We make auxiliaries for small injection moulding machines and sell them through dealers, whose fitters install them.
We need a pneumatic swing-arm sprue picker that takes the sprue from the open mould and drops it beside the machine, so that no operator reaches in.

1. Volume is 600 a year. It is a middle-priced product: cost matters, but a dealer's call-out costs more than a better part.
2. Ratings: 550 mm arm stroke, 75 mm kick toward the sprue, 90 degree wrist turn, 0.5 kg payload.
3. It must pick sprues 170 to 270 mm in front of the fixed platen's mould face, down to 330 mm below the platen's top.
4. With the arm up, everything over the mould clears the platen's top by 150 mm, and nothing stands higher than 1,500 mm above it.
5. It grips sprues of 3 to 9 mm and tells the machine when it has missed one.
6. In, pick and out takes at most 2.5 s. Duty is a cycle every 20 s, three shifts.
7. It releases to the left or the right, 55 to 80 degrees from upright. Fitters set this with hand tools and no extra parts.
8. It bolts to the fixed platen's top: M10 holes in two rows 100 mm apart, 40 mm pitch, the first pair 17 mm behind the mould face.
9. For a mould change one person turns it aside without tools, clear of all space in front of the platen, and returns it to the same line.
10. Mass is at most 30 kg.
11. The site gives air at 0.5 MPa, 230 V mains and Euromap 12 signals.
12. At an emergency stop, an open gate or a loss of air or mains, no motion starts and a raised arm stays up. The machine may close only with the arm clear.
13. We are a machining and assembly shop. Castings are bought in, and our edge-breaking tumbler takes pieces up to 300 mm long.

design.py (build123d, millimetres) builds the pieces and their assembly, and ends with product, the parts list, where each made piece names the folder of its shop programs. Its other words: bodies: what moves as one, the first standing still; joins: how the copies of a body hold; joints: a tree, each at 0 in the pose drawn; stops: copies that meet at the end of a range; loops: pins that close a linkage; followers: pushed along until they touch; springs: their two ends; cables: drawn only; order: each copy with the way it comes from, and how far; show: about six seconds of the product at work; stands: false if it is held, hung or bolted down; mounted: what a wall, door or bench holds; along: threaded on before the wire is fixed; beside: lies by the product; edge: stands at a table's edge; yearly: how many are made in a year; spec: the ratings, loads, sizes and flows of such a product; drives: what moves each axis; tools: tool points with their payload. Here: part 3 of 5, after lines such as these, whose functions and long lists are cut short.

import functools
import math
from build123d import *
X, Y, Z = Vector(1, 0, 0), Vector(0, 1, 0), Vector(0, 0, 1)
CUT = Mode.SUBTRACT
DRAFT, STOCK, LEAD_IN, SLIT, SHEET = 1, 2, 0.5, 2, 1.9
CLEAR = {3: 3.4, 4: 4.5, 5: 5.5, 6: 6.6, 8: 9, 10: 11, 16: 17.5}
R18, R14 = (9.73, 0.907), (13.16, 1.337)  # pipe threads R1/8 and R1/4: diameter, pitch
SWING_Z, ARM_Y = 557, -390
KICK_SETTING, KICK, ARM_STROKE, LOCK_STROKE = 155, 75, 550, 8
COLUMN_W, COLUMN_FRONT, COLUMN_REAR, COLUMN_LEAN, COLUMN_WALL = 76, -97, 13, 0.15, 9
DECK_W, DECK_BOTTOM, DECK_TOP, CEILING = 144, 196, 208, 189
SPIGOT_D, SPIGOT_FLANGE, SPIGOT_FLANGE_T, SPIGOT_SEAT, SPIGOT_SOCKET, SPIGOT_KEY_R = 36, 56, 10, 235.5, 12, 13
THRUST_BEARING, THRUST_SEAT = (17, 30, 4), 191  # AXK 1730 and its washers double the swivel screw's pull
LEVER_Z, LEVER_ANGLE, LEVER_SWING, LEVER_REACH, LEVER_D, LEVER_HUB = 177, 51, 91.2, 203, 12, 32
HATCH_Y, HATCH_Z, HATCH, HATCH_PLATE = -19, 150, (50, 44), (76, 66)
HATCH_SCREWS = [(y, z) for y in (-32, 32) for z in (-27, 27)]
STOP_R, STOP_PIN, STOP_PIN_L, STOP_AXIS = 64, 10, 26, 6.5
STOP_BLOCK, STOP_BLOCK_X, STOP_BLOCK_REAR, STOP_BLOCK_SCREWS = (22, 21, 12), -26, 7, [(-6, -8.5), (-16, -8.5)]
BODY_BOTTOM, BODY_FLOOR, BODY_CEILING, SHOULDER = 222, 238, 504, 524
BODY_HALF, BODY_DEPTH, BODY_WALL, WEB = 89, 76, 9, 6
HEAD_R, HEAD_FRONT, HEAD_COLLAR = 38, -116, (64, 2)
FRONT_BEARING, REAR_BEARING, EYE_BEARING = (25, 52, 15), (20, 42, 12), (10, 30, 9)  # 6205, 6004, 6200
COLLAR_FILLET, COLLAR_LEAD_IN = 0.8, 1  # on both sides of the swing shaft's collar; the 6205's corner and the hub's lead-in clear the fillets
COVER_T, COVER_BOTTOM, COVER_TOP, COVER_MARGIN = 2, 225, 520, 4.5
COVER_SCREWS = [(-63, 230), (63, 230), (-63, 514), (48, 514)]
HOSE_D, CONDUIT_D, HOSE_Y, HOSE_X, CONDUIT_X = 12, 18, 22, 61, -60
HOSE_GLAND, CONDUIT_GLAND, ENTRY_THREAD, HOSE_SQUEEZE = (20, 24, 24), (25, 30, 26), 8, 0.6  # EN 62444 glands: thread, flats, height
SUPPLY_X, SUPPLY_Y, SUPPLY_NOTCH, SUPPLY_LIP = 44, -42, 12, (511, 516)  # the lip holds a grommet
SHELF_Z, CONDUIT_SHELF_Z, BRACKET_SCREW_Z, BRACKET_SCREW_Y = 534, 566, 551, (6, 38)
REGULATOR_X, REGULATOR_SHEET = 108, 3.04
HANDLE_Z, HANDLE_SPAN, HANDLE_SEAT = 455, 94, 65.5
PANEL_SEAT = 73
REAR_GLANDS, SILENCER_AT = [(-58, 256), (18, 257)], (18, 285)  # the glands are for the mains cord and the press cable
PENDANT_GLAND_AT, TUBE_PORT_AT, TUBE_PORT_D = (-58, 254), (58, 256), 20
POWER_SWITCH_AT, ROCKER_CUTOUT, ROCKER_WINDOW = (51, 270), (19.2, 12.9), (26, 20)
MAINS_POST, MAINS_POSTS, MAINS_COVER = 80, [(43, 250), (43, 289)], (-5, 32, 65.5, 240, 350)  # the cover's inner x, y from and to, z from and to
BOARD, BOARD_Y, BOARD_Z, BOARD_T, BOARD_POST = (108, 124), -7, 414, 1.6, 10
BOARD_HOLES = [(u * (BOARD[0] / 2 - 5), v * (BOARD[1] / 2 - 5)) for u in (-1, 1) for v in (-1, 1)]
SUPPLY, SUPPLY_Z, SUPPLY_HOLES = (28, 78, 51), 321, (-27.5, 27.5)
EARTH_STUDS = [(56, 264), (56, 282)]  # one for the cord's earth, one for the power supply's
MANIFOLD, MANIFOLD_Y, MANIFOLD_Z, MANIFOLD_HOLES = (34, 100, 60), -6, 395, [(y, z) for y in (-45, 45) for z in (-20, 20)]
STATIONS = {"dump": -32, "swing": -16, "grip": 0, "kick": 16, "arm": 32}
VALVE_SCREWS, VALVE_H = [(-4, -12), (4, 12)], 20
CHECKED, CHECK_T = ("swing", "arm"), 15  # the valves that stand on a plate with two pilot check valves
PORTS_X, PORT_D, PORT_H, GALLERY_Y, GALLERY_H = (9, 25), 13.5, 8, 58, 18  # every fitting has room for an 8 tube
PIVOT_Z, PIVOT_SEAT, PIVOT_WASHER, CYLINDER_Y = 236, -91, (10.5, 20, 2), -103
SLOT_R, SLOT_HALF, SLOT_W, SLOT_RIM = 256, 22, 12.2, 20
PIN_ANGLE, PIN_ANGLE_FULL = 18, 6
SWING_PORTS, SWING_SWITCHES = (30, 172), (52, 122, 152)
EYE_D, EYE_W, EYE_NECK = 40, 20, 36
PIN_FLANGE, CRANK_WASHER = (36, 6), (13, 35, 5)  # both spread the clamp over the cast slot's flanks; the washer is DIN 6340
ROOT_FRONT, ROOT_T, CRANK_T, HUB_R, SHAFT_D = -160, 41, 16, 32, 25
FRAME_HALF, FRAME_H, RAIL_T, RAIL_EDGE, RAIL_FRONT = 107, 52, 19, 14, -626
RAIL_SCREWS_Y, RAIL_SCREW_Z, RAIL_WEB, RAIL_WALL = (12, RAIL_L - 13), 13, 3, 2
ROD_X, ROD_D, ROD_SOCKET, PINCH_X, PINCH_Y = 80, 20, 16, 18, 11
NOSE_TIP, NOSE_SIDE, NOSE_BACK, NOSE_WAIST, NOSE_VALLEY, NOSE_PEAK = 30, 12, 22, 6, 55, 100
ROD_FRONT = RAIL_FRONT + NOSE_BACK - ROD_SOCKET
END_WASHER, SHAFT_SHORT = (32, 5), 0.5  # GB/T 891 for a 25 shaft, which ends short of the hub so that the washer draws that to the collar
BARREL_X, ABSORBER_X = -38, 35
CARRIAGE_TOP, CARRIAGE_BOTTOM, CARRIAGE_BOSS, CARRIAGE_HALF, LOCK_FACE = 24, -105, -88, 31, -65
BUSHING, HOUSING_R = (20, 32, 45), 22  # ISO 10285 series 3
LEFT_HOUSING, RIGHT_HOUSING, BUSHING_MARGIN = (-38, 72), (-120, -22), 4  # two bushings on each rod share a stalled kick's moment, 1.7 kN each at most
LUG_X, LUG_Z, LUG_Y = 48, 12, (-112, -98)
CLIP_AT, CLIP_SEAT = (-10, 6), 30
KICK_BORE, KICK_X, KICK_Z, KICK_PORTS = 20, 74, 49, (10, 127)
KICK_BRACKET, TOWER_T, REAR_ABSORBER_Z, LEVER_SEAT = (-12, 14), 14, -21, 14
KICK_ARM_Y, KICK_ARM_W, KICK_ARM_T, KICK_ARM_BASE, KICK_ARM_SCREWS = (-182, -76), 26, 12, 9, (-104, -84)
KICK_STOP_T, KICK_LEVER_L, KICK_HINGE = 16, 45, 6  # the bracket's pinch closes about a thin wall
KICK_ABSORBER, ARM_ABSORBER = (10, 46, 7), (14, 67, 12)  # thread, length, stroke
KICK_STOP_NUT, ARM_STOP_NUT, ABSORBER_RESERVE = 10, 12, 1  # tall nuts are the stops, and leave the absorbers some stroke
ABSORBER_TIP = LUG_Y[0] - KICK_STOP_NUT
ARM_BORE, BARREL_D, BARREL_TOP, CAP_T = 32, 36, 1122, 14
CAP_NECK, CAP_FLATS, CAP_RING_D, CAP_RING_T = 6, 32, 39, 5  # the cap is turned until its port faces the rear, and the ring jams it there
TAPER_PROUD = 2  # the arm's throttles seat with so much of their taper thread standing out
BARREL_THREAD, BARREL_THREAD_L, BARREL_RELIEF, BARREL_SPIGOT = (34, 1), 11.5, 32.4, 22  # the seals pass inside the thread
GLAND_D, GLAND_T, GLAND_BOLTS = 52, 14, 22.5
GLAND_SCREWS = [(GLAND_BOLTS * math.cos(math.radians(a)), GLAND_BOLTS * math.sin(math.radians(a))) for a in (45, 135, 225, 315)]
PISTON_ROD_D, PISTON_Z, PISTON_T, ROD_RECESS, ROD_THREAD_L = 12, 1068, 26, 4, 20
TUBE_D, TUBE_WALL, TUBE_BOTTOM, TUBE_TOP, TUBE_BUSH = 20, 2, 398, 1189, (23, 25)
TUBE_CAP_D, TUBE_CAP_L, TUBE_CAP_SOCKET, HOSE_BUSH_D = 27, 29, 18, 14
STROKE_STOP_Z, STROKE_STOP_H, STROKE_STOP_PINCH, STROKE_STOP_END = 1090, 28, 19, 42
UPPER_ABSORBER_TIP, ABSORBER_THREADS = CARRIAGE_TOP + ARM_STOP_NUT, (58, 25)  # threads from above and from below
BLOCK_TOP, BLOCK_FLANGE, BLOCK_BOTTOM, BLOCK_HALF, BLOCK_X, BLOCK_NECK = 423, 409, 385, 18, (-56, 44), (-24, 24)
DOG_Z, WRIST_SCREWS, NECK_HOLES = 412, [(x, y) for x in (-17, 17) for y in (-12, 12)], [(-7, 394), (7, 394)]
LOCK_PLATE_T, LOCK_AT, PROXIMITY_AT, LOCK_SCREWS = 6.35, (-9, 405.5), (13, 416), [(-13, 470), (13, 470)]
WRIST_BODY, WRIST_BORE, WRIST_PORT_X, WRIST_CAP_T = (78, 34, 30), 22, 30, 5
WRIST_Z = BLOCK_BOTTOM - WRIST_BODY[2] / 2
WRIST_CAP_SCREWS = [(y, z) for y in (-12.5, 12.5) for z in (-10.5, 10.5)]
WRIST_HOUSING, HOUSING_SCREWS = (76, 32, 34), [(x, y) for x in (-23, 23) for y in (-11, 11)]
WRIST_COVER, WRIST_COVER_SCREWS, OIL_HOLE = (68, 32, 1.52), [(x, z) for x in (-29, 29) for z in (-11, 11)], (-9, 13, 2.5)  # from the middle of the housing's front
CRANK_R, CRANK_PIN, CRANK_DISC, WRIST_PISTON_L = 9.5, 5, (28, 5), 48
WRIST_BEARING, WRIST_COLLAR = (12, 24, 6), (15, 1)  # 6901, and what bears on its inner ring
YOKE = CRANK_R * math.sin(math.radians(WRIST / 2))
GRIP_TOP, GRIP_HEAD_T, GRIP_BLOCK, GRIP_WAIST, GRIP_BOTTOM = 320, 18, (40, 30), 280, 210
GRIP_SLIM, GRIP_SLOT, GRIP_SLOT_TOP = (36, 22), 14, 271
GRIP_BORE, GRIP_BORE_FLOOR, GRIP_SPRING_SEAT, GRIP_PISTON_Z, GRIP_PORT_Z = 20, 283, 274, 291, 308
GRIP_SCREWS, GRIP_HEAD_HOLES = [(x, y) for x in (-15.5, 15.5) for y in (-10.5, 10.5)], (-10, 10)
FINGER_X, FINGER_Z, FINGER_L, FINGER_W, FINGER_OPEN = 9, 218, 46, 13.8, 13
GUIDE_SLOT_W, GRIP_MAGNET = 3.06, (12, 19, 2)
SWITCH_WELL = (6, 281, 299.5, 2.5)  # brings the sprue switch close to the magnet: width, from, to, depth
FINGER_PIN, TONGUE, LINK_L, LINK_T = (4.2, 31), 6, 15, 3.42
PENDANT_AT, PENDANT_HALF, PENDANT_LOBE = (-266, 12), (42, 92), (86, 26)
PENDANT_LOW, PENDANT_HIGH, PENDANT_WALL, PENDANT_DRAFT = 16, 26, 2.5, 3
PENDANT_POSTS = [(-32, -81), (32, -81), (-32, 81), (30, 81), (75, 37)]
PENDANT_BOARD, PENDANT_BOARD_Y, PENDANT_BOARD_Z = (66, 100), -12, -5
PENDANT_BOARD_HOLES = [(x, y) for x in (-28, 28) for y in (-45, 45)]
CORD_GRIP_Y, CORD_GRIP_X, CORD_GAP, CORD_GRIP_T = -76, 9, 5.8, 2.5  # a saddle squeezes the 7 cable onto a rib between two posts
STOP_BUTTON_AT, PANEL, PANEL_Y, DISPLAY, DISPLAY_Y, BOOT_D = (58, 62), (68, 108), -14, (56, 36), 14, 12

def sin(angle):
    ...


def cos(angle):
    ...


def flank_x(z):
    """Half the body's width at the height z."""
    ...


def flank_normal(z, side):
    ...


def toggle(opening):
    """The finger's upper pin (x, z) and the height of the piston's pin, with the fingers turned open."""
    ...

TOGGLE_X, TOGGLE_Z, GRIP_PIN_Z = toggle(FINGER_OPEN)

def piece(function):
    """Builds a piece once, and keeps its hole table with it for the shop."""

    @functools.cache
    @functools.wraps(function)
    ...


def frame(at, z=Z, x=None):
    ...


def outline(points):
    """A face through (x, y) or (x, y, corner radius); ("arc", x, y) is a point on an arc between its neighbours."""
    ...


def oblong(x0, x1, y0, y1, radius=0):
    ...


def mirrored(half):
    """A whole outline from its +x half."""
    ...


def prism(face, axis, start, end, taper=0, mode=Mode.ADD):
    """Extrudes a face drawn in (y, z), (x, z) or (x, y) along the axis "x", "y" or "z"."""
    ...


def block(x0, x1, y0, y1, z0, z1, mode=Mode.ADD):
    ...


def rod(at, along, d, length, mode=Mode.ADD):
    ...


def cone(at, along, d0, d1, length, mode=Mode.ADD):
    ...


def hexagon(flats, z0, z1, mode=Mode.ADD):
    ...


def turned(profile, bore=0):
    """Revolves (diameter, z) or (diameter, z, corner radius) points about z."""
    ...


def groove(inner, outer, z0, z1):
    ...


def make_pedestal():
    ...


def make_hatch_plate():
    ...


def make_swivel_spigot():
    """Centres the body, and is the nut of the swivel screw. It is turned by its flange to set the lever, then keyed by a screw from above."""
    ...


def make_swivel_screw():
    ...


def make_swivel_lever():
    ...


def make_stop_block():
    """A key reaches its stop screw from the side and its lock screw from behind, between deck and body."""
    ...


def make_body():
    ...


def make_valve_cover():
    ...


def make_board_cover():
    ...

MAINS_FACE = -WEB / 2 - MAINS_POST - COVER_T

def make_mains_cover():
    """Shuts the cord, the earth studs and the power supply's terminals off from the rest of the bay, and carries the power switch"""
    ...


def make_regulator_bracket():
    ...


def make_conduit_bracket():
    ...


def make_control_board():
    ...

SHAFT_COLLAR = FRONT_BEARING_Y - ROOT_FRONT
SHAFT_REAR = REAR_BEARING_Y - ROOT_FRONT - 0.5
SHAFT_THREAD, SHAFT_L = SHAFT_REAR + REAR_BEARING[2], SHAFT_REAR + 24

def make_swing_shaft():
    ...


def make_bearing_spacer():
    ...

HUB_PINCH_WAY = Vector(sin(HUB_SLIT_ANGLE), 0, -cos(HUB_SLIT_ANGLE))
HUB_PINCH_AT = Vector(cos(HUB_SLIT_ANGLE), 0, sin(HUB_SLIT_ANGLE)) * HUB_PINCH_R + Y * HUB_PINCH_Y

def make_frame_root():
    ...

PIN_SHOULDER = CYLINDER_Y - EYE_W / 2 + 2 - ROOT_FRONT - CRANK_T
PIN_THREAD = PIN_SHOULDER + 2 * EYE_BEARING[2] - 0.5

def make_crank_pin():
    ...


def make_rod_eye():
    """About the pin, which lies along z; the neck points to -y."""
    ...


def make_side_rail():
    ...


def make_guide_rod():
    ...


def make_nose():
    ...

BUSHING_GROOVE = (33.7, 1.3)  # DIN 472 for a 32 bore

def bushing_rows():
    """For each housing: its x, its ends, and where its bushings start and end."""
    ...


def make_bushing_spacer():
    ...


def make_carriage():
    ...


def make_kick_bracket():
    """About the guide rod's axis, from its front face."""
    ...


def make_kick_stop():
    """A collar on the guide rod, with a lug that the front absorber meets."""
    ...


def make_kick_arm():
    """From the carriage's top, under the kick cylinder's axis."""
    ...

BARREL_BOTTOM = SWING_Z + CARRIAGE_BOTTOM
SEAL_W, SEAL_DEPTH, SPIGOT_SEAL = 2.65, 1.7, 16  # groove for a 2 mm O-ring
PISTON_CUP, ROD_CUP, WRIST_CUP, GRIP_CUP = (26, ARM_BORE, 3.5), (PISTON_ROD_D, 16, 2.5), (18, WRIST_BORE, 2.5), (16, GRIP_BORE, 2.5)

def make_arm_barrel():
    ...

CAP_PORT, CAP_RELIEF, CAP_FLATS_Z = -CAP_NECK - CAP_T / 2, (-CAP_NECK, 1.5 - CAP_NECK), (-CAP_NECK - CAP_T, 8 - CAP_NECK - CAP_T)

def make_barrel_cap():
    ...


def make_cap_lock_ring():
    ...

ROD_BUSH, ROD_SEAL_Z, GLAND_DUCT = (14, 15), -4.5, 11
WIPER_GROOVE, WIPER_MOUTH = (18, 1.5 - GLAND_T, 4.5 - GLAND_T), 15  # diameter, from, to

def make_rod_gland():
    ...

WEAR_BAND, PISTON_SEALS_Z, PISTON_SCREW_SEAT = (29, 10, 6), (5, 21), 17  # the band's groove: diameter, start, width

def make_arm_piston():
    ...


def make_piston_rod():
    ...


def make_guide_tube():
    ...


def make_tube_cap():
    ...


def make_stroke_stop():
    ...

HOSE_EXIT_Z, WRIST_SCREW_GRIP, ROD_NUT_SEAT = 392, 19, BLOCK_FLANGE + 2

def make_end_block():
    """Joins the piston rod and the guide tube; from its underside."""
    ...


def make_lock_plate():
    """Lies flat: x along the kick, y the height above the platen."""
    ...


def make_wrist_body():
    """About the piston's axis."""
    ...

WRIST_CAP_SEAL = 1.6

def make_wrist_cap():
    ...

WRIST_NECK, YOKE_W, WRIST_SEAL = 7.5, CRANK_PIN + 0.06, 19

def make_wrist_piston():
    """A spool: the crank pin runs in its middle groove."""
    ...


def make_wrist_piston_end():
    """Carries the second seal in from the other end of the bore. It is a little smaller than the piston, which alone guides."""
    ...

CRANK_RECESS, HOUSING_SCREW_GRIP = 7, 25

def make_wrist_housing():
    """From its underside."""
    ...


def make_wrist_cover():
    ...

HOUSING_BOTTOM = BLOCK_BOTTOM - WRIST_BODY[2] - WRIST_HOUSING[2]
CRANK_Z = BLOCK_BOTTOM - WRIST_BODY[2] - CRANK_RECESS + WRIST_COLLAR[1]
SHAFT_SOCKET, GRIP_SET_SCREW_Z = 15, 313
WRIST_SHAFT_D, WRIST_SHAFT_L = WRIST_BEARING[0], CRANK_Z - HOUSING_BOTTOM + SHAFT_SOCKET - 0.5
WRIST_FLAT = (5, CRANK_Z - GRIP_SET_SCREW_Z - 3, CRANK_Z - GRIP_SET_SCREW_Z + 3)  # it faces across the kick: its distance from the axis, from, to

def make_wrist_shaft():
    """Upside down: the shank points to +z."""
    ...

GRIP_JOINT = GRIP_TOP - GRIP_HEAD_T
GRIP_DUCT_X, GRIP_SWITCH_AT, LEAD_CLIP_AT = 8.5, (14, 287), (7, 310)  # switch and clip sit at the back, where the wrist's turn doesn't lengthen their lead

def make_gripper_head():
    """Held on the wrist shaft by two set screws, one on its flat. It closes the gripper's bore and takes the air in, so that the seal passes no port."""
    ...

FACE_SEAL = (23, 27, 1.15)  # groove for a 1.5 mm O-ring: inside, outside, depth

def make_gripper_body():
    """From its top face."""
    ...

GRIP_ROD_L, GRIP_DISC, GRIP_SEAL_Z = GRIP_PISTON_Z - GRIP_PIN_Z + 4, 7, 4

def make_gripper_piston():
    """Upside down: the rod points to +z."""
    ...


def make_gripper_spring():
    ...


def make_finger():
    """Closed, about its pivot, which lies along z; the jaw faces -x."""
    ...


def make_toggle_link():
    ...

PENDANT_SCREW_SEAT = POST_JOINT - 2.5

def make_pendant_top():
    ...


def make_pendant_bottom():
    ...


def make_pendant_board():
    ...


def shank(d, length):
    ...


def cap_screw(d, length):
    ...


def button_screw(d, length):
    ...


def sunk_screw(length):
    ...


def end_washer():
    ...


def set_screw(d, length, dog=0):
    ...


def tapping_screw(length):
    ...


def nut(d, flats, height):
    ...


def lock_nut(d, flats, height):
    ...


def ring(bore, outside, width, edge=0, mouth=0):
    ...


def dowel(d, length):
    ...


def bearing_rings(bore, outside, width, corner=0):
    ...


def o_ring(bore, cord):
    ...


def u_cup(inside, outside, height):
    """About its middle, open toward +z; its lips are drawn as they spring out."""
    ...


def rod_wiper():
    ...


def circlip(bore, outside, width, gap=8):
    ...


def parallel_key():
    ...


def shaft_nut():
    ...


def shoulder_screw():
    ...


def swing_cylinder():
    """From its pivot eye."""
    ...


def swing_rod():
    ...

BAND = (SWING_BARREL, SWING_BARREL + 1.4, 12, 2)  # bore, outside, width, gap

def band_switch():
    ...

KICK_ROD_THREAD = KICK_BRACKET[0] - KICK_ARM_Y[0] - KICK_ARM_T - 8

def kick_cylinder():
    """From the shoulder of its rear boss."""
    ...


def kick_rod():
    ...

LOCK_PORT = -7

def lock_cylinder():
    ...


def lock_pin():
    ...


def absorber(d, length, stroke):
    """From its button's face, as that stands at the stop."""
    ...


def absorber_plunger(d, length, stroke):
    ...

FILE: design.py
@piece
def elbow(thread, stud, body, height, tube, needle, knob):
    """A push-in elbow whose tube leaves along +x. A throttle has its needle on top, or as a knob opposite the tube; one with both has a release button there."""
    with BuildPart() as made:
        turned([(thread, -stud), (thread, 0), (body, 0), (body, height - 1), (body - 2, height)])
        hexagon(body - 0.5, 0, 0.2 * height)
        rod((0, 0, 0.6 * height), X, tube + 3.5, 1.6 * body)
        rod((1.6 * body, 0, 0.6 * height), -X, tube, 0.7 * body, CUT)
        if needle:
            turned([(4, height), (4, height + 0.4 * needle), (0.65 * body, height + 0.4 * needle), (0.65 * body, height + needle)])
        if knob:
            rod((0, 0, 0.6 * height), -X, 0.6 * body, knob)
    return made.part


SWING_THROTTLE, KICK_THROTTLE, ARM_THROTTLE = ((R18[0], 7, 13, 15, tube, 9, button) for tube, button in ((6, 11), (4, 0), (8, 11)))
SMALL_THROTTLE, SMALL_ELBOW, SUPPLY_ELBOW = (5, 3.5, 9, 10, 4, 0, 18), (5, 3.5, 9, 11, 4, 0, 0), (R14[0], 8, 16, 20, 8, 0, 0)


@piece
def clamp_lever():
    with BuildPart() as lever:
        turned(shank(6, 24) + [(10, 0), (10, 4), (12.5, 6), (12.5, 19), (10, 21)])
        cone((0, 0, 16), (1, 0, 0.08), 6, 9, KICK_LEVER_L - 2)
        with Locations((KICK_LEVER_L, 0, 19.5)):
            Sphere(6)
    return lever.part


@piece
def proximity_switch():
    with BuildPart() as switch:
        turned([(6, -32), (6, -26), (8, -26), (8, 0)])
    return switch.part


SWITCH_END = 10.6  # from its screw; the element lies 2 inside this end and 1.2 over the sole


@piece
def sprue_switch():
    """From its screw. It is set to close while the piston stands 1 to 5.5 short of shut: on a sprue of 2 to 10, but not with the jaws empty or open."""
    middle = GRIP_SWITCH_AT[0]
    with BuildPart() as switch:
        prism(oblong(middle - 2.5, middle + 2.5, -4.5, SWITCH_END, 2), "z", 0.1 - SWITCH_WELL[3], 4)
        prism(oblong(-4, middle, -4.5, 4.5, 1), "z", 0, 2)
        prism(oblong(-1.65, 1.65, -3, 3, 1.5), "z", 0, 2, mode=CUT)
    return switch.part


REGULATOR_PORT_Z = -32


@piece
def filter_regulator():
    """From the shoulder that seats under its bracket; the gauge faces +x."""
    with BuildPart() as made:
        turned([(28, 0), (28, 9), (24, 9), (24, 12), (27, 12), (25, 28), (22, 30)])
        prism(oblong(-20, 20, -20, 20, 5), "z", -50, 0)
        prism(oblong(-18, 18, -18, 18, 5), "z", -122, -50)
        prism(oblong(-2.5, 2.5, -112, -72, 2), "x", 16.5, 18, mode=CUT)
        turned([(7, -134), (7, -128), (12, -128), (12, -122)])
        prism(oblong(-14, 14, REGULATOR_PORT_Z - 14, REGULATOR_PORT_Z + 14, 3), "x", 20, 31)
        rod((31, 0, REGULATOR_PORT_Z), -X, 23, 1.5, CUT)
        for way in (-1, 1):
            rod((0, way * 20, REGULATOR_PORT_Z), -way * Y, R14[0], 10, CUT)
    return made.part


@piece
def brass_elbow():
    with BuildPart() as made:
        turned([(R14[0], -8), (R14[0], 0), (15, 0), (15, 18)])
        with Locations((0, 0, 18)):
            Sphere(8.6)
        rod((0, 0, 18), X, 17, 26)
        rod((26, 0, 18), -X, R14[0], 10, CUT)
    return made.part


@piece
def hand_valve():
    """A slide valve that vents the picker, with the plug of the air coupler."""
    with BuildPart() as made:
        turned([(R14[0], -8), (R14[0], 0), (17, 0), (17, 14), (22, 14), (22, 52), (16, 52), (16, 72), (11, 72), (11, 80), (13, 82), (13, 86), (10, 88), (10, 96)], 7)
        hexagon(19, 0, 10)
        hexagon(17, 60, 70)
        rod((0, 0, -8), Z, 7, 110, CUT)
    return made.part


@piece
def exhaust_cleaner():
    with BuildPart() as made:
        turned([(R14[0], -8), (R14[0], 0), (17, 0), (17, 4), (28, 6), (28, 34), (24, 36)])
    return made.part


UNION_OUT, UNION_IN = 12, 20


@piece
def bulkhead_union():
    with BuildPart() as made:
        turned([(14, -UNION_IN), (14, -15), (16, -15), (16, 0)])
        hexagon(19, 0, UNION_OUT)
        rod((0, 0, -UNION_IN), Z, 8, UNION_IN + UNION_OUT, CUT)
        rod((0, 0, UNION_OUT), -Z, R14[0], 10, CUT)
    return made.part


@piece
def cable_gland(d, flats, length, bore=None):
    with BuildPart() as gland:
        turned([(d, -ENTRY_THREAD), (d, 5.5), (flats * 1.12, 5.5), (flats * 1.12, length - 6), (flats * 1.06, length - 4.9), (flats * 0.8, length)])
        hexagon(flats, 0, 3.5)
        rod((0, 0, -ENTRY_THREAD), Z, bore or d / 2 + 1, length + ENTRY_THREAD, CUT)
    return gland.part


@piece
def grommet(hole_d, bore, wall, lip=3):
    with BuildPart() as made:
        turned([(hole_d + lip, -1.5), (hole_d + lip, 0), (hole_d, 0), (hole_d, wall), (hole_d + lip, wall), (hole_d + lip, wall + 1.5)], bore)
    return made.part


CLIP_EYE = (-17, 0, CONDUIT_D / 2 + 2.9)


@piece
def p_clip():
    with BuildPart() as clip:
        block(CLIP_EYE[0], 6, -6, 6, 0, 1.6)
        block(CLIP_EYE[0], CLIP_EYE[0] + 2, -6, 6, 0, 3)
        rod(Vector(CLIP_EYE) - Y * 6, Y, CONDUIT_D + 1.6, 12)
        rod(Vector(CLIP_EYE) - Y * 6, Y, CONDUIT_D, 12, CUT)
        rod((0, 0, 0), Z, CLEAR[4], 2, CUT)
    return clip.part


LEAD_EYE = (LEAD_CLIP_AT[0], 0, 2)


@piece
def lead_clip():
    with BuildPart() as clip:
        block(-3.5, LEAD_EYE[0], -3, 3, 0, 1)
        rod(Vector(LEAD_EYE) - Y * 3, Y, 3.8, 6)
        rod(Vector(LEAD_EYE) - Y * 3, Y, 2.5, 6, CUT)
        rod((0, 0, 0), Z, CLEAR[3], 2, CUT)
    return clip.part


@piece
def handle():
    """Its feet stand on z = 0."""
    half = HANDLE_SPAN / 2
    with BuildPart() as made:
        prism(outline(mirrored([(half - 11, 28, 10), (half - 11, 6), (half + 11, 6), (half + 11, 42, 14)])), "y", -12, 12)
        for way in (-1, 1):
            rod((way * half, 0, 0), Z, 21, 6)
            rod((way * half, 0, 0), Z, CLEAR[6], 20, CUT)
            rod((way * half, 0, 12), Z, 11, 40, CUT)
    return made.part


@piece
def rocker_switch():
    with BuildPart() as switch:
        block(-3.9, 3.9, -2.4, 2.4, -17, -11)
        block(-9.5, 9.5, -6.35, 6.35, -11, 0)
        block(-10.5, 10.5, -7.5, 7.5, 0, 2)
        prism(outline(mirrored([(9.5, -8), (10.1, -COVER_T - 0.6), (10.1, -COVER_T - 0.05)])), "y", -3, 3)
        prism(outline([(-8.3, 2), (8.3, 2), (8.3, 5), (-8.3, 3)]), "y", -5, 5)
    return switch.part


@piece
def power_supply():
    with BuildPart() as made:
        block(-SUPPLY[0], 0, -SUPPLY[1] / 2, SUPPLY[1] / 2, -SUPPLY[2] / 2, SUPPLY[2] / 2)
        block(-16, -3, SUPPLY[1] / 2, SUPPLY[1] / 2 + 12, -20, 20)
        for y in SUPPLY_HOLES:
            rod((0, y, 0), -X, 3, 5, CUT)
    return made.part


SWITCH_PORT = (PORTS_X[1], STATIONS["dump"], -MANIFOLD[2] / 2)


@piece
def manifold():
    """The supply enters at the dump valve's station, and reaches the pressure gallery only through that valve."""
    with BuildPart() as made:
        block(0, MANIFOLD[0], -MANIFOLD[1] / 2, MANIFOLD[1] / 2, -MANIFOLD[2] / 2, MANIFOLD[2] / 2)
        for y, z in MANIFOLD_HOLES:
            rod((0, y, z), X, CLEAR[4], MANIFOLD[0], CUT)
        for y in STATIONS.values():
            for dy, z in VALVE_SCREWS:
                rod((MANIFOLD[0], y + dy, z), -X, 3, 7, CUT)
            for x in PORTS_X:
                for way in (-1, 1):
                    if (at := (x, y, way * MANIFOLD[2] / 2)) != SWITCH_PORT:
                        rod(at, way * Z, PORT_D, PORT_H)
        rod(SWITCH_PORT, Z, 5, 6, CUT)
        rod((MANIFOLD[0] / 2, MANIFOLD[1] / 2, 0), Y, 15, 15)
        rod((MANIFOLD[0] / 2, GALLERY_Y, 0), -Z, 13, GALLERY_H)
    return made.part


@piece
def solenoid_valve(top):
    """Its coils lie side by side at the lower end."""
    with BuildPart() as valve:
        block(0, VALVE_H, -7.5, 7.5, -24, top)
        block(1, VALVE_H + 8, -7, 7, -24, -52)
        for y, z in VALVE_SCREWS:
            rod((0, y, z), X, 3.2, VALVE_H, CUT)
    return valve.part


@piece
def check_plate():
    with BuildPart() as plate:
        block(0, CHECK_T, -7.5, 7.5, -30, 30)
        for y, z in VALVE_SCREWS:
            rod((0, y, z), X, 3.2, CHECK_T, CUT)
    return plate.part


PRESSURE_SWITCH_L = 28


@piece
def pressure_switch():
    with BuildPart() as switch:
        turned([(5, -4), (5, 0), (10, 0), (10, 14), (13, 14), (13, PRESSURE_SWITCH_L - 2), (9, PRESSURE_SWITCH_L)])
        hexagon(12, 9, 14)
    return switch.part


@piece
def hex_spacer(d, flats, length):
    with BuildPart() as spacer:
        turned(shank(d, 6))
        hexagon(flats, 0, length)
        rod((0, 0, length), -Z, d, 7, CUT)
    return spacer.part


@piece
def keypad():
    """Membrane keys and a display in one panel."""
    with BuildPart() as panel:  # the keys stand in a plain grid
        prism(oblong(-PANEL[0] / 2, PANEL[0] / 2, PANEL_Y - PANEL[1] / 2, PANEL_Y + PANEL[1] / 2, 4), "z", 0, 1.2)
        block(1 - DISPLAY[0] / 2, DISPLAY[0] / 2 - 1, DISPLAY_Y + 1 - DISPLAY[1] / 2, DISPLAY_Y - 1 + DISPLAY[1] / 2, -7, 0)
        block(3 - DISPLAY[0] / 2, DISPLAY[0] / 2 - 3, DISPLAY_Y + 3 - DISPLAY[1] / 2, DISPLAY_Y - 3 + DISPLAY[1] / 2, 0.6, 1.2, CUT)
        for x in (-21, 0, 21):
            for y in (-16, -35, -54):
                prism(oblong(x - 8, x + 8, y - 6, y + 6, 2), "z", 1.2, 2)
    return panel.part

@piece
def stop_button():
    with BuildPart() as button:
        turned([(15, -30), (15, -12), (16, -12), (16, 0), (22, 0), (22, 1), (20, 1), (20, 9), (36, 9), (36, 15), (30, 20), (16, 22)])
    return button.part


@piece
def cable_boot():
    with BuildPart() as boot:
        turned([(16, -5), (16, -3), (BOOT_D, -3), (BOOT_D, 0), (17, 0), (17, 8), (14, 10), (10, 36)], 6.6)
        for z in range(13, 34, 5):
            groove(9, 15, z, z + 2)
    return boot.part


@piece
def cord_grip():
    with BuildPart() as saddle:
        arch = [(3.8, CORD_GAP, 1.5), (3.8, 0), (CORD_GRIP_X + 3.5, 0), (CORD_GRIP_X + 3.5, CORD_GRIP_T), (5.8, CORD_GRIP_T), (5.8, CORD_GAP + CORD_GRIP_T, 3)]
        prism(outline(mirrored(arch)), "y", -3.5, 3.5)
        for way in (-1, 1):
            rod((way * CORD_GRIP_X, 0, 0), Z, 3.2, CORD_GRIP_T, CUT)
    return saddle.part


# ---------------------------------------------------------------- places

ROOT, NOSE, CARRIAGE = Pos(0, ROOT_FRONT, SWING_Z), Pos(0, RAIL_FRONT, SWING_Z), Pos(0, ARM_Y, SWING_Z)
ARM = Pos(0, ARM_Y, 0)
RAILS = [Pos(FRAME_HALF, RAIL_FRONT, SWING_Z), Pos(-FRAME_HALF, RAIL_FRONT, SWING_Z) * Rot(0, 180, 0)]
SHAFT_AT = frame((0, ROOT_FRONT, SWING_Z), Y, -Z)
LEVER_WAY = Vector(cos(LEVER_ANGLE), sin(LEVER_ANGLE), 0)
SWING_WAY = Vector(-sin(PIN_ANGLE), 0, cos(PIN_ANGLE))
PIVOT = Vector(0, CYLINDER_Y, PIVOT_Z)
PIN = PIVOT + SWING_WAY * SLOT_R
SWING_CYLINDER = frame(PIVOT, SWING_WAY, Y.cross(SWING_WAY))
CRANK_PIN_AT = frame((PIN.X, ROOT_FRONT + CRANK_T, PIN.Z), Y)
KICK_CYLINDER = CARRIAGE * frame((KICK_X, KICK_BRACKET[0], KICK_Z), -Y, Z)
KICK_STOP_AT = CARRIAGE * Pos(ROD_X, ABSORBER_TIP - KICK - KICK_STOP_T, 0)
CLIP = CARRIAGE * frame((CLIP_AT[0] + 4, CLIP_SEAT, CLIP_AT[1]), Y, X)
BARREL = Pos(BARREL_X, ARM_Y, 0)
GLAND_AT, CAP_AT = BARREL * Pos(0, 0, BARREL_BOTTOM), BARREL * Pos(0, 0, BARREL_TOP) * Rot(0, 180, 0)
LOCK_PLATE_AT = frame((LOCK_FACE - LOCK_PLATE_T, ARM_Y, 0), X, Y)
LOCK_CYLINDER = LOCK_PLATE_AT * Pos(*LOCK_AT) * Rot(0, 0, -90)
WRIST_AT, GRIPPER = ARM * Pos(0, 0, WRIST_Z), ARM * Pos(0, 0, GRIP_JOINT)
WRIST_CAPS = [WRIST_AT * frame((way * WRIST_BODY[0] / 2, 0, 0), -way * X, Y) for way in (1, -1)]
WRIST_PISTON_AT = WRIST_AT * frame((YOKE, 0, 0), X)
SIDES = [ARM, ARM * Rot(0, 0, 180)]
REGULATOR = Pos(REGULATOR_X, HOSE_Y, SHELF_Z)
INLET = REGULATOR * frame((0, 20, REGULATOR_PORT_Z), Y, -Z)
BOARD_AT = frame((-WEB / 2 - BOARD_POST, BOARD_Y, BOARD_Z), -X, -Y)
EXHAUST = frame((SILENCER_AT[0], PANEL_SEAT, SILENCER_AT[1]), Y)
MANIFOLD_AT = Pos(WEB / 2, MANIFOLD_Y, MANIFOLD_Z)
VALVES = {name: MANIFOLD_AT * Pos(MANIFOLD[0] + (CHECK_T if name in CHECKED else 0), y, 0) for name, y in STATIONS.items()}
HOSE_GLAND_AT, CONDUIT_GLAND_AT = frame((HOSE_X, HOSE_Y, SHELF_Z + REGULATOR_SHEET), Z, Y), frame((CONDUIT_X, HOSE_Y, CONDUIT_SHELF_Z - SHEET), -Z, Y)
PRESSURE_SWITCH_AT = MANIFOLD_AT * frame(SWITCH_PORT, -Z)
PENDANT = Pos(*PENDANT_AT, PENDANT_LOW)
SWITCH_AT = frame((MAINS_FACE, *POWER_SWITCH_AT), -X, Y)
# Each absorber at its stop, and how far its plunger stands out with the arm up and the carriage back
KICK_ABSORBERS = [(CARRIAGE * frame((ROD_X, KICK_BRACKET[0] - KICK_STOP_NUT, REAR_ABSORBER_Z), -Y, X), 0), (CARRIAGE * frame((LUG_X, ABSORBER_TIP, LUG_Z), -Y, Z), KICK_ABSORBER[2] - ABSORBER_RESERVE)]
ARM_ABSORBERS = [(CARRIAGE * Pos(ABSORBER_X, 0, UPPER_ABSORBER_TIP), ARM_ABSORBER[2] - ABSORBER_RESERVE), (ARM * frame((ABSORBER_X, 0, BLOCK_TOP), -Z), 0)]
WRIST_COVER_AT = ARM * frame((0, -WRIST_HOUSING[1] / 2, HOUSING_BOTTOM + WRIST_HOUSING[2] / 2), -Y, X)
WRIST_BEARINGS = [ARM * Pos(0, 0, z) for z in (CRANK_Z - WRIST_COLLAR[1] - WRIST_BEARING[2], HOUSING_BOTTOM)]
SPRUE_SWITCH, LEAD_CLIP = (ARM * frame((x, GRIP_BLOCK[1] / 2, z), Y, -X) for x, z in (GRIP_SWITCH_AT, LEAD_CLIP_AT))
THROTTLES = [*(SWING_CYLINDER * frame((-23, 0, z), -X, -Z) for z in SWING_PORTS), *(KICK_CYLINDER * frame((14, 0, z), X, -Z) for z in KICK_PORTS),
             BARREL * frame((0, BARREL_D / 2 + TAPER_PROUD, BARREL_TOP - CAP_PORT), Y, -Z), BARREL * frame((0, GLAND_D / 2 + TAPER_PROUD, BARREL_BOTTOM - GLAND_T / 2), Y, X)]
WRIST_THROTTLES = [ARM * frame((way * WRIST_PORT_X, 0, BLOCK_BOTTOM), Z, Y) for way in (1, -1)]
ELBOWS = [ARM * frame((GRIP_BLOCK[0] / 2, 0, GRIP_PORT_Z), X, Y), LOCK_CYLINDER * frame((11, 0, LOCK_PORT), X, -Z)]
OUTLET = REGULATOR * frame((0, -20, REGULATOR_PORT_Z), -Y, Z)
LINK_TILT = math.degrees(math.asin(TOGGLE_X / LINK_L))
LINK_TURN = math.degrees(math.asin(toggle(0)[0] / LINK_L)) - LINK_TILT + FINGER_OPEN


def up(z):
    return Pos(0, 0, z)


def cover_screws(side):
    return [frame(Vector(side * flank_x(z), y, z) + flank_normal(z, side) * COVER_T, flank_normal(z, side)) for y, z in COVER_SCREWS]


if __name__ == "__main__":
    front_inner, front_outer = bearing_rings(*FRONT_BEARING, COLLAR_LEAD_IN)
    rear_inner, rear_outer = bearing_rings(*REAR_BEARING)
    eye_inner, eye_outer = bearing_rings(*EYE_BEARING)
    wrist_inner, wrist_outer = bearing_rings(*WRIST_BEARING)
    bushings = [(x, y) for x, _, _, first, last in bushing_rows() for y in (first, last - BUSHING[2])]
    bushing_clips = [(x, y, way) for x, _, _, first, last in bushing_rows() for y, way in ((first, -Y), (last, Y))]
    assembly = Compound(children=[
        Location() * make_pedestal(),  # Pedestal-1
        frame((-COLUMN_W / 2, HATCH_Y, HATCH_Z), -X, Y) * make_hatch_plate(),  # Hatch plate-1
        *[frame((-COLUMN_W / 2 - SHEET, HATCH_Y + y, HATCH_Z + z), -X) * button_screw(4, 8) for y, z in HATCH_SCREWS],  # Hatch screw
        Pos(STOP_R, -STOP_PIN, DECK_TOP - STOP_PIN_L / 2) * dowel(STOP_PIN, STOP_PIN_L),  # Swivel stop pin-1
        Pos(0, STOP_R, BODY_BOTTOM - STOP_PIN_L / 2) * dowel(STOP_PIN, STOP_PIN_L),  # Swivel stop pin-2
        Pos(STOP_BLOCK_X, STOP_R, DECK_TOP) * make_stop_block(),  # Stop block-1
        *[Pos(STOP_BLOCK_X + x, STOP_R + y, DECK_TOP + STOP_BLOCK[2] - 5) * cap_screw(4, 16) for x, y in STOP_BLOCK_SCREWS],  # Stop block screw
        frame((-STOP_PIN / 2 - 40, STOP_R, DECK_TOP + STOP_AXIS), -X) * set_screw(6, 40),  # Home screw-1
        frame((STOP_BLOCK_X - STOP_BLOCK[0] / 2, STOP_R + 8, DECK_TOP + STOP_AXIS), Y) * set_screw(4, 5),  # Home lock screw-1
        frame((0, 0, SPIGOT_SEAT), -Z, X) * make_swivel_spigot(),  # Swivel spigot-1
        Pos(SPIGOT_KEY_R, 0, SPIGOT_SEAT + SPIGOT_FLANGE_T) * cap_screw(5, 50),  # Spigot key screw-1
        up(THRUST_SEAT - THRUST_BEARING[2]) * ring(*THRUST_BEARING),  # Swivel thrust bearing-1
        frame((0, 0, THRUST_SEAT - THRUST_BEARING[2]), Z, LEVER_WAY) * make_swivel_screw(),  # Swivel screw-1
        frame(LEVER_WAY * (LEVER_HUB / 2) + Z * LEVER_Z, -LEVER_WAY) * make_swivel_lever(),  # Swivel lever-1
        Location() * make_body(),  # Body-1
        Location() * make_valve_cover(),  # Valve cover-1
        Location() * make_board_cover(),  # Board cover-1
        *[at * button_screw(4, 8) for at in cover_screws(1) + cover_screws(-1)],  # Cover screw
        *[frame((-WEB / 2, *at), -X) * hex_spacer(4, 7, MAINS_POST) for at in MAINS_POSTS],  # Mains cover post
        Location() * make_mains_cover(),  # Mains cover-1
        *[frame((MAINS_FACE, *at), -X) * button_screw(4, 8) for at in MAINS_POSTS],  # Mains cover screw
        SWITCH_AT * rocker_switch(),  # Power switch-1
        frame((0, HANDLE_SEAT, HANDLE_Z), Y, X) * handle(),  # Handle-1
        *[frame((way * HANDLE_SPAN / 2, HANDLE_SEAT + 12, HANDLE_Z), Y) * cap_screw(6, 25) for way in (-1, 1)],  # Handle screw
        *[frame((x, PANEL_SEAT, z), Y) * cable_gland(16, 19, 25) for x, z in REAR_GLANDS],  # Rear gland
        frame((PENDANT_GLAND_AT[0], -PANEL_SEAT, PENDANT_GLAND_AT[1]), -Y) * cable_gland(12, 15, 22),  # Pendant gland-1
        frame((TUBE_PORT_AT[0], -PANEL_SEAT, TUBE_PORT_AT[1]), Y) * grommet(TUBE_PORT_D, 17, 5.3),  # Port grommet-1
        Pos(SUPPLY_X, SUPPLY_Y, SUPPLY_LIP[0] + 0.4) * grommet(SUPPLY_NOTCH, 8, 4.2),  # Supply grommet-1
        EXHAUST * bulkhead_union(),  # Exhaust union-1
        EXHAUST * up(UNION_OUT) * exhaust_cleaner(),  # Exhaust cleaner-1
        Pos(-WEB / 2, 0, SUPPLY_Z) * power_supply(),  # Power supply-1
        *[frame((WEB / 2, y, SUPPLY_Z), X) * cap_screw(3, 10) for y in SUPPLY_HOLES],  # Supply screw
        *[frame((-WEB / 2, *at), -X) * ring(4.3, 9, 1.6) for at in EARTH_STUDS],  # Earth terminal
        *[frame((-WEB / 2 - 1.6, *at), -X) * button_screw(4, 8) for at in EARTH_STUDS],  # Earth screw
        *[BOARD_AT * Pos(u, v, -BOARD_POST) * hex_spacer(3, 5.5, BOARD_POST) for u, v in BOARD_HOLES],  # Board spacer
        BOARD_AT * make_control_board(),  # Control board-1
        *[BOARD_AT * Pos(u, v, BOARD_T) * button_screw(3, 6) for u, v in BOARD_HOLES],  # Board screw
        MANIFOLD_AT * manifold(),  # Manifold-1
        *[MANIFOLD_AT * frame((MANIFOLD[0], y, z), X) * cap_screw(4, 40) for y, z in MANIFOLD_HOLES],  # Manifold screw
        PRESSURE_SWITCH_AT * pressure_switch(),  # Pressure switch-1
        VALVES["dump"] * solenoid_valve(24),  # Dump valve-1
        *[VALVES[name] * Pos(-CHECK_T, 0, 0) * check_plate() for name in CHECKED],  # Check plate
        VALVES["swing"] * solenoid_valve(24),  # Swing valve-1
        VALVES["grip"] * solenoid_valve(34),  # Grip valve-1
        VALVES["kick"] * solenoid_valve(24),  # Kick valve-1
        VALVES["arm"] * solenoid_valve(24),  # Arm valve-1
        *[at * frame((VALVE_H, y, z), X) * cap_screw(3, 25) for name, at in VALVES.items() if name not in CHECKED for y, z in VALVE_SCREWS],  # Valve screw
        *[VALVES[name] * frame((VALVE_H, y, z), X) * cap_screw(3, 40) for name in CHECKED for y, z in VALVE_SCREWS],  # Long valve screw
        Pos(HEAD_R, HOSE_Y, SHELF_Z) * make_regulator_bracket(),  # Regulator bracket-1
        Pos(-HEAD_R, HOSE_Y, CONDUIT_SHELF_Z) * Rot(0, 180, 0) * make_conduit_bracket(),  # Conduit bracket-1
        *[frame((way * (HEAD_R + t), y, BRACKET_SCREW_Z), way * X) * button_screw(5, 10) for way, t in ((1, REGULATOR_SHEET), (-1, SHEET)) for y in BRACKET_SCREW_Y],  # Bracket screw
        HOSE_GLAND_AT * cable_gland(*HOSE_GLAND, HOSE_D - HOSE_SQUEEZE),  # Hose gland-1
        HOSE_GLAND_AT * up(-REGULATOR_SHEET - 5) * nut(HOSE_GLAND[0], HOSE_GLAND[1], 5),  # Hose gland nut-1
        CONDUIT_GLAND_AT * cable_gland(*CONDUIT_GLAND, CONDUIT_D - HOSE_SQUEEZE),  # Conduit gland-1
        CONDUIT_GLAND_AT * up(-SHEET - 5) * nut(CONDUIT_GLAND[0], CONDUIT_GLAND[1], 5),  # Conduit gland nut-1
        REGULATOR * filter_regulator(),  # Filter regulator-1
        REGULATOR * up(REGULATOR_SHEET) * nut(28, 34, 6),  # Regulator nut-1
        INLET * brass_elbow(),  # Inlet elbow-1
        INLET * frame((26, 0, 18), X) * hand_valve(),  # Hand valve-1
        OUTLET * elbow(*SUPPLY_ELBOW),  # Supply elbow-1
        SHAFT_AT * make_swing_shaft(),  # Swing shaft-1
        SHAFT_AT * parallel_key(),  # Shaft key-1
        SHAFT_AT * up(SHAFT_COLLAR) * front_inner,  # Front bearing inner-1
        SHAFT_AT * up(SHAFT_COLLAR) * front_outer,  # Front bearing outer-1
        SHAFT_AT * up(SHAFT_COLLAR - 2.05) * circlip(45, 55, 2),  # Bearing circlip-1
        SHAFT_AT * up(SHAFT_COLLAR + FRONT_BEARING[2]) * make_bearing_spacer(),  # Bearing spacer-1
        SHAFT_AT * up(SHAFT_REAR + 0.5) * rear_inner,  # Rear bearing inner-1
        SHAFT_AT * up(SHAFT_REAR + 0.5) * rear_outer,  # Rear bearing outer-1
        SHAFT_AT * up(SHAFT_THREAD + 0.5) * shaft_nut(),  # Shaft nut-1
        ROOT * make_frame_root(),  # Frame root-1
        ROOT * frame(HUB_PINCH_AT - HUB_PINCH_WAY * 10, -HUB_PINCH_WAY) * cap_screw(8, 30),  # Hub screw-1
        ROOT * frame((0, 0, 0), -Y) * end_washer(),  # Shaft end washer-1
        ROOT * frame((0, -END_WASHER[1], 0), -Y) * sunk_screw(20),  # Shaft end screw-1
        *[ROOT * Pos(way * (ROD_X + PINCH_X), PINCH_Y, FRAME_H / 2 - 12) * cap_screw(6, 25) for way in (1, -1)],  # Rod pinch screw
        SWING_CYLINDER * swing_cylinder(),  # Swing cylinder-1
        SWING_CYLINDER * swing_rod(),  # Swing rod-1
        frame((0, PIVOT_SEAT, PIVOT_Z), -Y) * ring(*PIVOT_WASHER),  # Pivot washer-1
        frame((0, PIVOT_SEAT - PIVOT_WASHER[2], PIVOT_Z), -Y) * shoulder_screw(),  # Pivot screw-1
        *[SWING_CYLINDER * up(z) * band_switch() for z in SWING_SWITCHES],  # Swing switch
        SWING_CYLINDER * up(SWING_SWITCHES[0] - BAND[2] / 2) * Rot(0, 0, 180) * circlip(*BAND),  # Lower switch band-1
        *[SWING_CYLINDER * up(z - BAND[2] / 2) * Rot(0, 0, 180) * circlip(*BAND) for z in SWING_SWITCHES[1:]],  # Upper switch band
        SWING_CYLINDER * up(SLOT_R - EYE_NECK - 6) * nut(12, 18, 6),  # Eye lock nut-1
        frame(PIN - Y * (EYE_W / 2), Y, SWING_WAY.cross(Y)) * make_rod_eye(),  # Rod eye-1
        *[CRANK_PIN_AT * up(PIN_SHOULDER + k * EYE_BEARING[2]) * eye_inner for k in (0, 1)],  # Eye bearing inner
        *[CRANK_PIN_AT * up(PIN_SHOULDER + k * EYE_BEARING[2]) * eye_outer for k in (0, 1)],  # Eye bearing outer
        CRANK_PIN_AT * make_crank_pin(),  # Crank pin-1
        CRANK_PIN_AT * up(PIN_THREAD + 0.5) * ring(8.4, 16, 1.6),  # Eye washer-1
        CRANK_PIN_AT * up(PIN_THREAD + 2.1) * lock_nut(8, 13, 6.8),  # Eye nut-1
        CRANK_PIN_AT * up(-CRANK_T - CRANK_WASHER[2]) * ring(*CRANK_WASHER),  # Crank washer-1
        CRANK_PIN_AT * frame((0, 0, -CRANK_T - CRANK_WASHER[2]), -Z) * lock_nut(12, 18, 10.8),  # Crank nut-1
        *[frame((way * ROD_X, ROD_FRONT, SWING_Z), Y) * make_guide_rod() for way in (1, -1)],  # Guide rod
        NOSE * make_nose(),  # Nose-1
        *[NOSE * frame((way * ROD_X, NOSE_BACK - ROD_SOCKET / 2, -ROD_D / 2 - 12), -Z) * set_screw(6, 12) for way in (1, -1)],  # Nose set screw
        *[at * make_side_rail() for at in RAILS],  # Side rail
        *[at * frame((RAIL_WEB, y, z), X) * cap_screw(5, 12) for at in RAILS for y in RAIL_SCREWS_Y for z in (-RAIL_SCREW_Z, RAIL_SCREW_Z)],  # Rail screw
        *[at * frame((-6, RAIL_SCREWS_Y[0], 0), X) * dowel(4, 24) for at in RAILS],  # Rail dowel
        CARRIAGE * Pos(ROD_X, KICK_BRACKET[0], 0) * make_kick_bracket(),  # Kick bracket-1
        CARRIAGE * Pos(ROD_X + PINCH_X + 1, sum(KICK_BRACKET) / 2, LEVER_SEAT) * Rot(0, 0, -15) * clamp_lever(),  # Clamp lever-1
        KICK_CYLINDER * kick_cylinder(),  # Kick cylinder-1
        KICK_CYLINDER * kick_rod(),  # Kick rod-1
        KICK_CYLINDER * up(-TOWER_T - 10) * nut(20, 30, 10),  # Kick cylinder nut-1
        *[KICK_CYLINDER * up(KICK_ROD_THREAD + z) * nut(8, 13, 4) for z in (4, 8 + KICK_ARM_T)],  # Kick rod nut
        *[at * absorber(*KICK_ABSORBER) for at, _ in KICK_ABSORBERS],  # Kick absorber
        *[at * up(out) * absorber_plunger(*KICK_ABSORBER) for at, out in KICK_ABSORBERS],  # Kick absorber plunger
        *[at * up(-KICK_STOP_NUT) * nut(10, 16, KICK_STOP_NUT) for at, _ in KICK_ABSORBERS],  # Kick stop nut
        KICK_STOP_AT * make_kick_stop(),  # Kick stop-1
        KICK_STOP_AT * Pos(PINCH_X - 1, KICK_STOP_T / 2, 12) * cap_screw(6, 25),  # Kick stop screw-1
        CARRIAGE * make_carriage(),  # Carriage-1
        *[CARRIAGE * frame((x, y, 0), Y) * ring(BUSHING[0] + 0.02, *BUSHING[1:], 0.5) for x, y in bushings],  # Ball bushing
        CARRIAGE * frame((-ROD_X, LEFT_HOUSING[0] + BUSHING_MARGIN + BUSHING[2] + 0.05, 0), Y) * make_bushing_spacer(),  # Bushing spacer-1
        *[CARRIAGE * frame(Vector(x, y, 0) + way * 0.05, way, -Z) * circlip(26, BUSHING_GROOVE[0], 1.2) for x, y, way in bushing_clips],  # Bushing circlip
        CLIP * p_clip(),  # Conduit clip-1
        CLIP * up(1.6) * button_screw(4, 8),  # Clip screw-1
        CARRIAGE * Pos(KICK_X, 0, CARRIAGE_TOP) * make_kick_arm(),  # Kick arm-1
        *[CARRIAGE * Pos(KICK_X, y, CARRIAGE_TOP + KICK_ARM_BASE - 4) * button_screw(5, 10) for y in KICK_ARM_SCREWS],  # Kick arm screw
        *[CARRIAGE * up(z) * ring(TUBE_D + 0.03, *TUBE_BUSH, 0.4) for z in (CARRIAGE_BOTTOM, CARRIAGE_TOP - TUBE_BUSH[1])],  # Tube bush
        *[at * absorber(*ARM_ABSORBER) for at, _ in ARM_ABSORBERS],  # Arm absorber
        *[at * up(out) * absorber_plunger(*ARM_ABSORBER) for at, out in ARM_ABSORBERS],  # Arm absorber plunger
        CARRIAGE * Pos(ABSORBER_X, 0, CARRIAGE_TOP) * nut(14, 21, ARM_STOP_NUT),  # Arm stop nut-1
        CARRIAGE * Pos(ABSORBER_X, 0, CARRIAGE_BOSS - 7) * nut(14, 21, 7),  # Arm absorber nut-1
        GLAND_AT * make_rod_gland(),  # Rod gland-1
        GLAND_AT * up(BARREL_SPIGOT - ROD_BUSH[1]) * ring(PISTON_ROD_D + 0.02, *ROD_BUSH, 0.3),  # Rod bush-1
        GLAND_AT * up(ROD_SEAL_Z) * u_cup(*ROD_CUP),  # Rod seal-1
        GLAND_AT * up(WIPER_GROOVE[1]) * rod_wiper(),  # Rod wiper-1
        *[GLAND_AT * frame((x, y, -GLAND_T), -Z) * cap_screw(4, 22) for x, y in GLAND_SCREWS],  # Gland screw
        GLAND_AT * make_arm_barrel(),  # Arm barrel-1
        CAP_AT * make_barrel_cap(),  # Barrel cap-1
        CAP_AT * up(-CAP_RING_T) * make_cap_lock_ring(),  # Cap lock ring-1
        *[at * up(SPIGOT_SEAL + SEAL_W / 2) * o_ring(28.5, 2) for at in (GLAND_AT, CAP_AT)],  # Barrel seal
        BARREL * up(PISTON_Z) * make_arm_piston(),  # Arm piston-1
        *[BARREL * frame((0, 0, PISTON_Z + z), way) * u_cup(*PISTON_CUP) for z, way in zip(PISTON_SEALS_Z, (-Z, Z))],  # Piston seal
        BARREL * up(PISTON_Z + WEAR_BAND[1] + 0.1) * circlip(WEAR_BAND[0], ARM_BORE - 0.06, WEAR_BAND[2] - 0.2, 1.5),  # Wear band-1
        BARREL * up(PISTON_Z + PISTON_SCREW_SEAT) * ring(8.7, 13, 1),  # Piston screw seal-1
        BARREL * up(PISTON_Z + PISTON_SCREW_SEAT + 1) * cap_screw(8, 30),  # Piston screw-1
        BARREL * up(BLOCK_TOP - ROD_RECESS) * make_piston_rod(),  # Piston rod-1
        BARREL * up(ROD_NUT_SEAT - 8) * ring(0, 8, 30),  # Rod stud-1
        BARREL * up(ROD_NUT_SEAT - 6.8) * Rot(0, 0, 30) * nut(8, 13, 6.8),  # Rod nut-1
        BARREL * up(BLOCK_TOP) * ring(PISTON_ROD_D - 0.4, 24, BARREL_BOTTOM - GLAND_T - BLOCK_TOP, 1),  # Cushion-1
        ARM * up(TUBE_BOTTOM) * make_guide_tube(),  # Guide tube-1
        ARM * up(TUBE_TOP - TUBE_CAP_SOCKET) * make_tube_cap(),  # Tube cap-1
        ARM * up(TUBE_TOP) * grommet(HOSE_BUSH_D, HOSE_D - HOSE_SQUEEZE, TUBE_CAP_L - TUBE_CAP_SOCKET, 1.6),  # Hose bush-1
        ARM * frame((0, TUBE_D / 2 + 4, TUBE_TOP - TUBE_CAP_SOCKET / 2), Y) * set_screw(4, 4),  # Tube cap screw-1
        ARM * up(STROKE_STOP_Z) * make_stroke_stop(),  # Stroke stop-1
        ARM * frame((STROKE_STOP_PINCH, -8, STROKE_STOP_Z + STROKE_STOP_H / 2), -Y) * cap_screw(8, 20),  # Stroke stop screw-1
        ARM * up(BLOCK_BOTTOM) * make_end_block(),  # End block-1
        *[ARM * frame((0, way * (BLOCK_HALF + 0.1), DOG_Z), way * Y) * set_screw(6, 10, 2) for way in (-1, 1)],  # Dog screw
        LOCK_PLATE_AT * make_lock_plate(),  # Lock plate-1
        *[LOCK_PLATE_AT * frame((*at, 0), -Z) * cap_screw(5, 14) for at in LOCK_SCREWS],  # Lock plate screw
        LOCK_CYLINDER * lock_cylinder(),  # Lock cylinder-1
        LOCK_CYLINDER * lock_pin(),  # Lock pin-1
        LOCK_PLATE_AT * Pos(*PROXIMITY_AT, BLOCK_X[0] - 1.2 - LOCK_FACE + LOCK_PLATE_T) * proximity_switch(),  # Arm up switch-1
        LOCK_PLATE_AT * Pos(*PROXIMITY_AT, -4) * Rot(0, 0, 30) * nut(8, 13, 4),  # Switch nut-1
        *[at * elbow(*SWING_THROTTLE) for at in THROTTLES[:2]],  # Swing throttle
        *[at * elbow(*KICK_THROTTLE) for at in THROTTLES[2:4]],  # Kick throttle

        *[at * elbow(*ARM_THROTTLE) for at in THROTTLES[4:]],  # Arm throttle
        WRIST_AT * make_wrist_body(),  # Wrist body-1
        *[ARM * Pos(x, y, BLOCK_BOTTOM + WRIST_SCREW_GRIP) * cap_screw(4, 25) for x, y in WRIST_SCREWS],  # Wrist screw
        WRIST_PISTON_AT * make_wrist_piston(),  # Wrist piston-1
        WRIST_PISTON_AT * make_wrist_piston_end(),  # Wrist piston end-1
        *[WRIST_PISTON_AT * frame(way * WRIST_SEAL, way) * u_cup(*WRIST_CUP) for way in (-Z, Z)],  # Wrist piston seal
        *[at * make_wrist_cap() for at in WRIST_CAPS],  # Wrist cap
        *[at * up(WRIST_CAP_SEAL + SEAL_W / 2) * o_ring(18.5, 2) for at in WRIST_CAPS],  # Wrist cap seal
        *[at * frame((y, z, -WRIST_CAP_T), -Z) * button_screw(3, 10) for at in WRIST_CAPS for y, z in WRIST_CAP_SCREWS],  # Wrist cap screw
        *[at * elbow(*SMALL_THROTTLE) for at in WRIST_THROTTLES],  # Wrist throttle
        ARM * up(HOUSING_BOTTOM) * make_wrist_housing(),  # Wrist housing-1
        *[ARM * frame((x, y, HOUSING_BOTTOM + WRIST_HOUSING[2] - HOUSING_SCREW_GRIP), -Z) * cap_screw(4, 30) for x, y in HOUSING_SCREWS],  # Housing screw
        WRIST_COVER_AT * make_wrist_cover(),  # Wrist cover-1
        *[WRIST_COVER_AT * Pos(*at, WRIST_COVER[2]) * button_screw(3, 6) for at in WRIST_COVER_SCREWS],  # Wrist cover screw
        *[at * wrist_inner for at in WRIST_BEARINGS],  # Wrist bearing inner
        *[at * wrist_outer for at in WRIST_BEARINGS],  # Wrist bearing outer
        ARM * frame((0, 0, CRANK_Z), -Z, X) * make_wrist_shaft(),  # Wrist shaft-1
        ARM * Pos(YOKE, YOKE, CRANK_Z + 0.3) * dowel(CRANK_PIN, 24),  # Wrist crank pin-1
        GRIPPER * make_gripper_head(),  # Gripper head-1
        *[ARM * frame(Z * GRIP_SET_SCREW_Z + way * (seat + 8), way) * set_screw(5, 8) for way, seat in ((-X, WRIST_FLAT[0]), (-Y, WRIST_SHAFT_D / 2))],  # Gripper set screw
        GRIPPER * make_gripper_body(),  # Gripper body-1
        GRIPPER * up(0.7 - FACE_SEAL[2]) * o_ring(23.5, 1.5),  # Gripper head seal-1
        *[GRIPPER * Pos(x, y, GRIP_HEAD_T - 4) * cap_screw(3, 20) for x, y in GRIP_SCREWS],  # Gripper screw
        ARM * frame((0, 0, GRIP_PISTON_Z), -Z, X) * make_gripper_piston(),  # Gripper piston-1
        ARM * up(GRIP_PISTON_Z + GRIP_SEAL_Z) * u_cup(*GRIP_CUP),  # Gripper piston seal-1
        ARM * up(GRIP_PISTON_Z + GRIP_DISC) * ring(*GRIP_MAGNET),  # Piston magnet-1
        ARM * up(GRIP_SPRING_SEAT) * make_gripper_spring(),  # Gripper spring-1
        *[at * frame((FINGER_X, 0, FINGER_Z), -Y, X) * Rot(0, 0, FINGER_OPEN) * make_finger() for at in SIDES],  # Finger
        *[at * frame((FINGER_X, -GRIP_SLIM[1] / 2, FINGER_Z), Y) * dowel(4, GRIP_SLIM[1]) for at in SIDES],  # Finger pin
        *[at * frame((0, -TONGUE / 2 - 0.2, GRIP_PIN_Z), -Y, X) * Rot(0, 0, LINK_TILT - 90) * make_toggle_link() for at in SIDES],  # Toggle link
        *[at * frame((TOGGLE_X, -6.7, TOGGLE_Z), Y) * dowel(3, 10) for at in SIDES],  # Link pin
        ARM * frame((0, -10, GRIP_PIN_Z), Y) * dowel(3, 20),  # Piston pin-1
        SPRUE_SWITCH * sprue_switch(),  # Sprue switch-1
        SPRUE_SWITCH * up(2) * button_screw(3, 6),  # Sprue switch screw-1
        LEAD_CLIP * lead_clip(),  # Lead clip-1
        LEAD_CLIP * up(1) * button_screw(3, 6),  # Lead clip screw-1
        *[at * elbow(*SMALL_ELBOW) for at in ELBOWS],  # Small elbow
        PENDANT * make_pendant_bottom(),  # Pendant bottom-1
        PENDANT * make_pendant_top(),  # Pendant top-1
        *[PENDANT * frame((x, y, PENDANT_SCREW_SEAT), -Z) * tapping_screw(9.5) for x, y in PENDANT_POSTS],  # Pendant screw
        PENDANT * Pos(0, PENDANT_BOARD_Y, PENDANT_BOARD_Z) * make_pendant_board(),  # Pendant board-1
        *[PENDANT * Pos(x, PENDANT_BOARD_Y + y, PENDANT_BOARD_Z + BOARD_T) * tapping_screw(9.5) for x, y in PENDANT_BOARD_HOLES],  # Pendant board screw
        PENDANT * up(PENDANT_HIGH) * keypad(),  # Keypad-1
        PENDANT * Pos(*STOP_BUTTON_AT, PENDANT_HIGH) * stop_button(),  # Stop button-1
        PENDANT * Pos(*STOP_BUTTON_AT, PENDANT_HIGH) * ring(22.2, 44, 5, 1),  # Stop button collar-1
        PENDANT * Pos(*STOP_BUTTON_AT, PENDANT_HIGH - PENDANT_WALL - 4) * nut(16, 19, 4),  # Stop button nut-1
        PENDANT * frame((0, -PENDANT_HALF[1], 0), -Y) * cable_boot(),  # Cable boot-1
        PENDANT * Pos(0, CORD_GRIP_Y, -CORD_GAP / 2) * cord_grip(),  # Cord grip-1
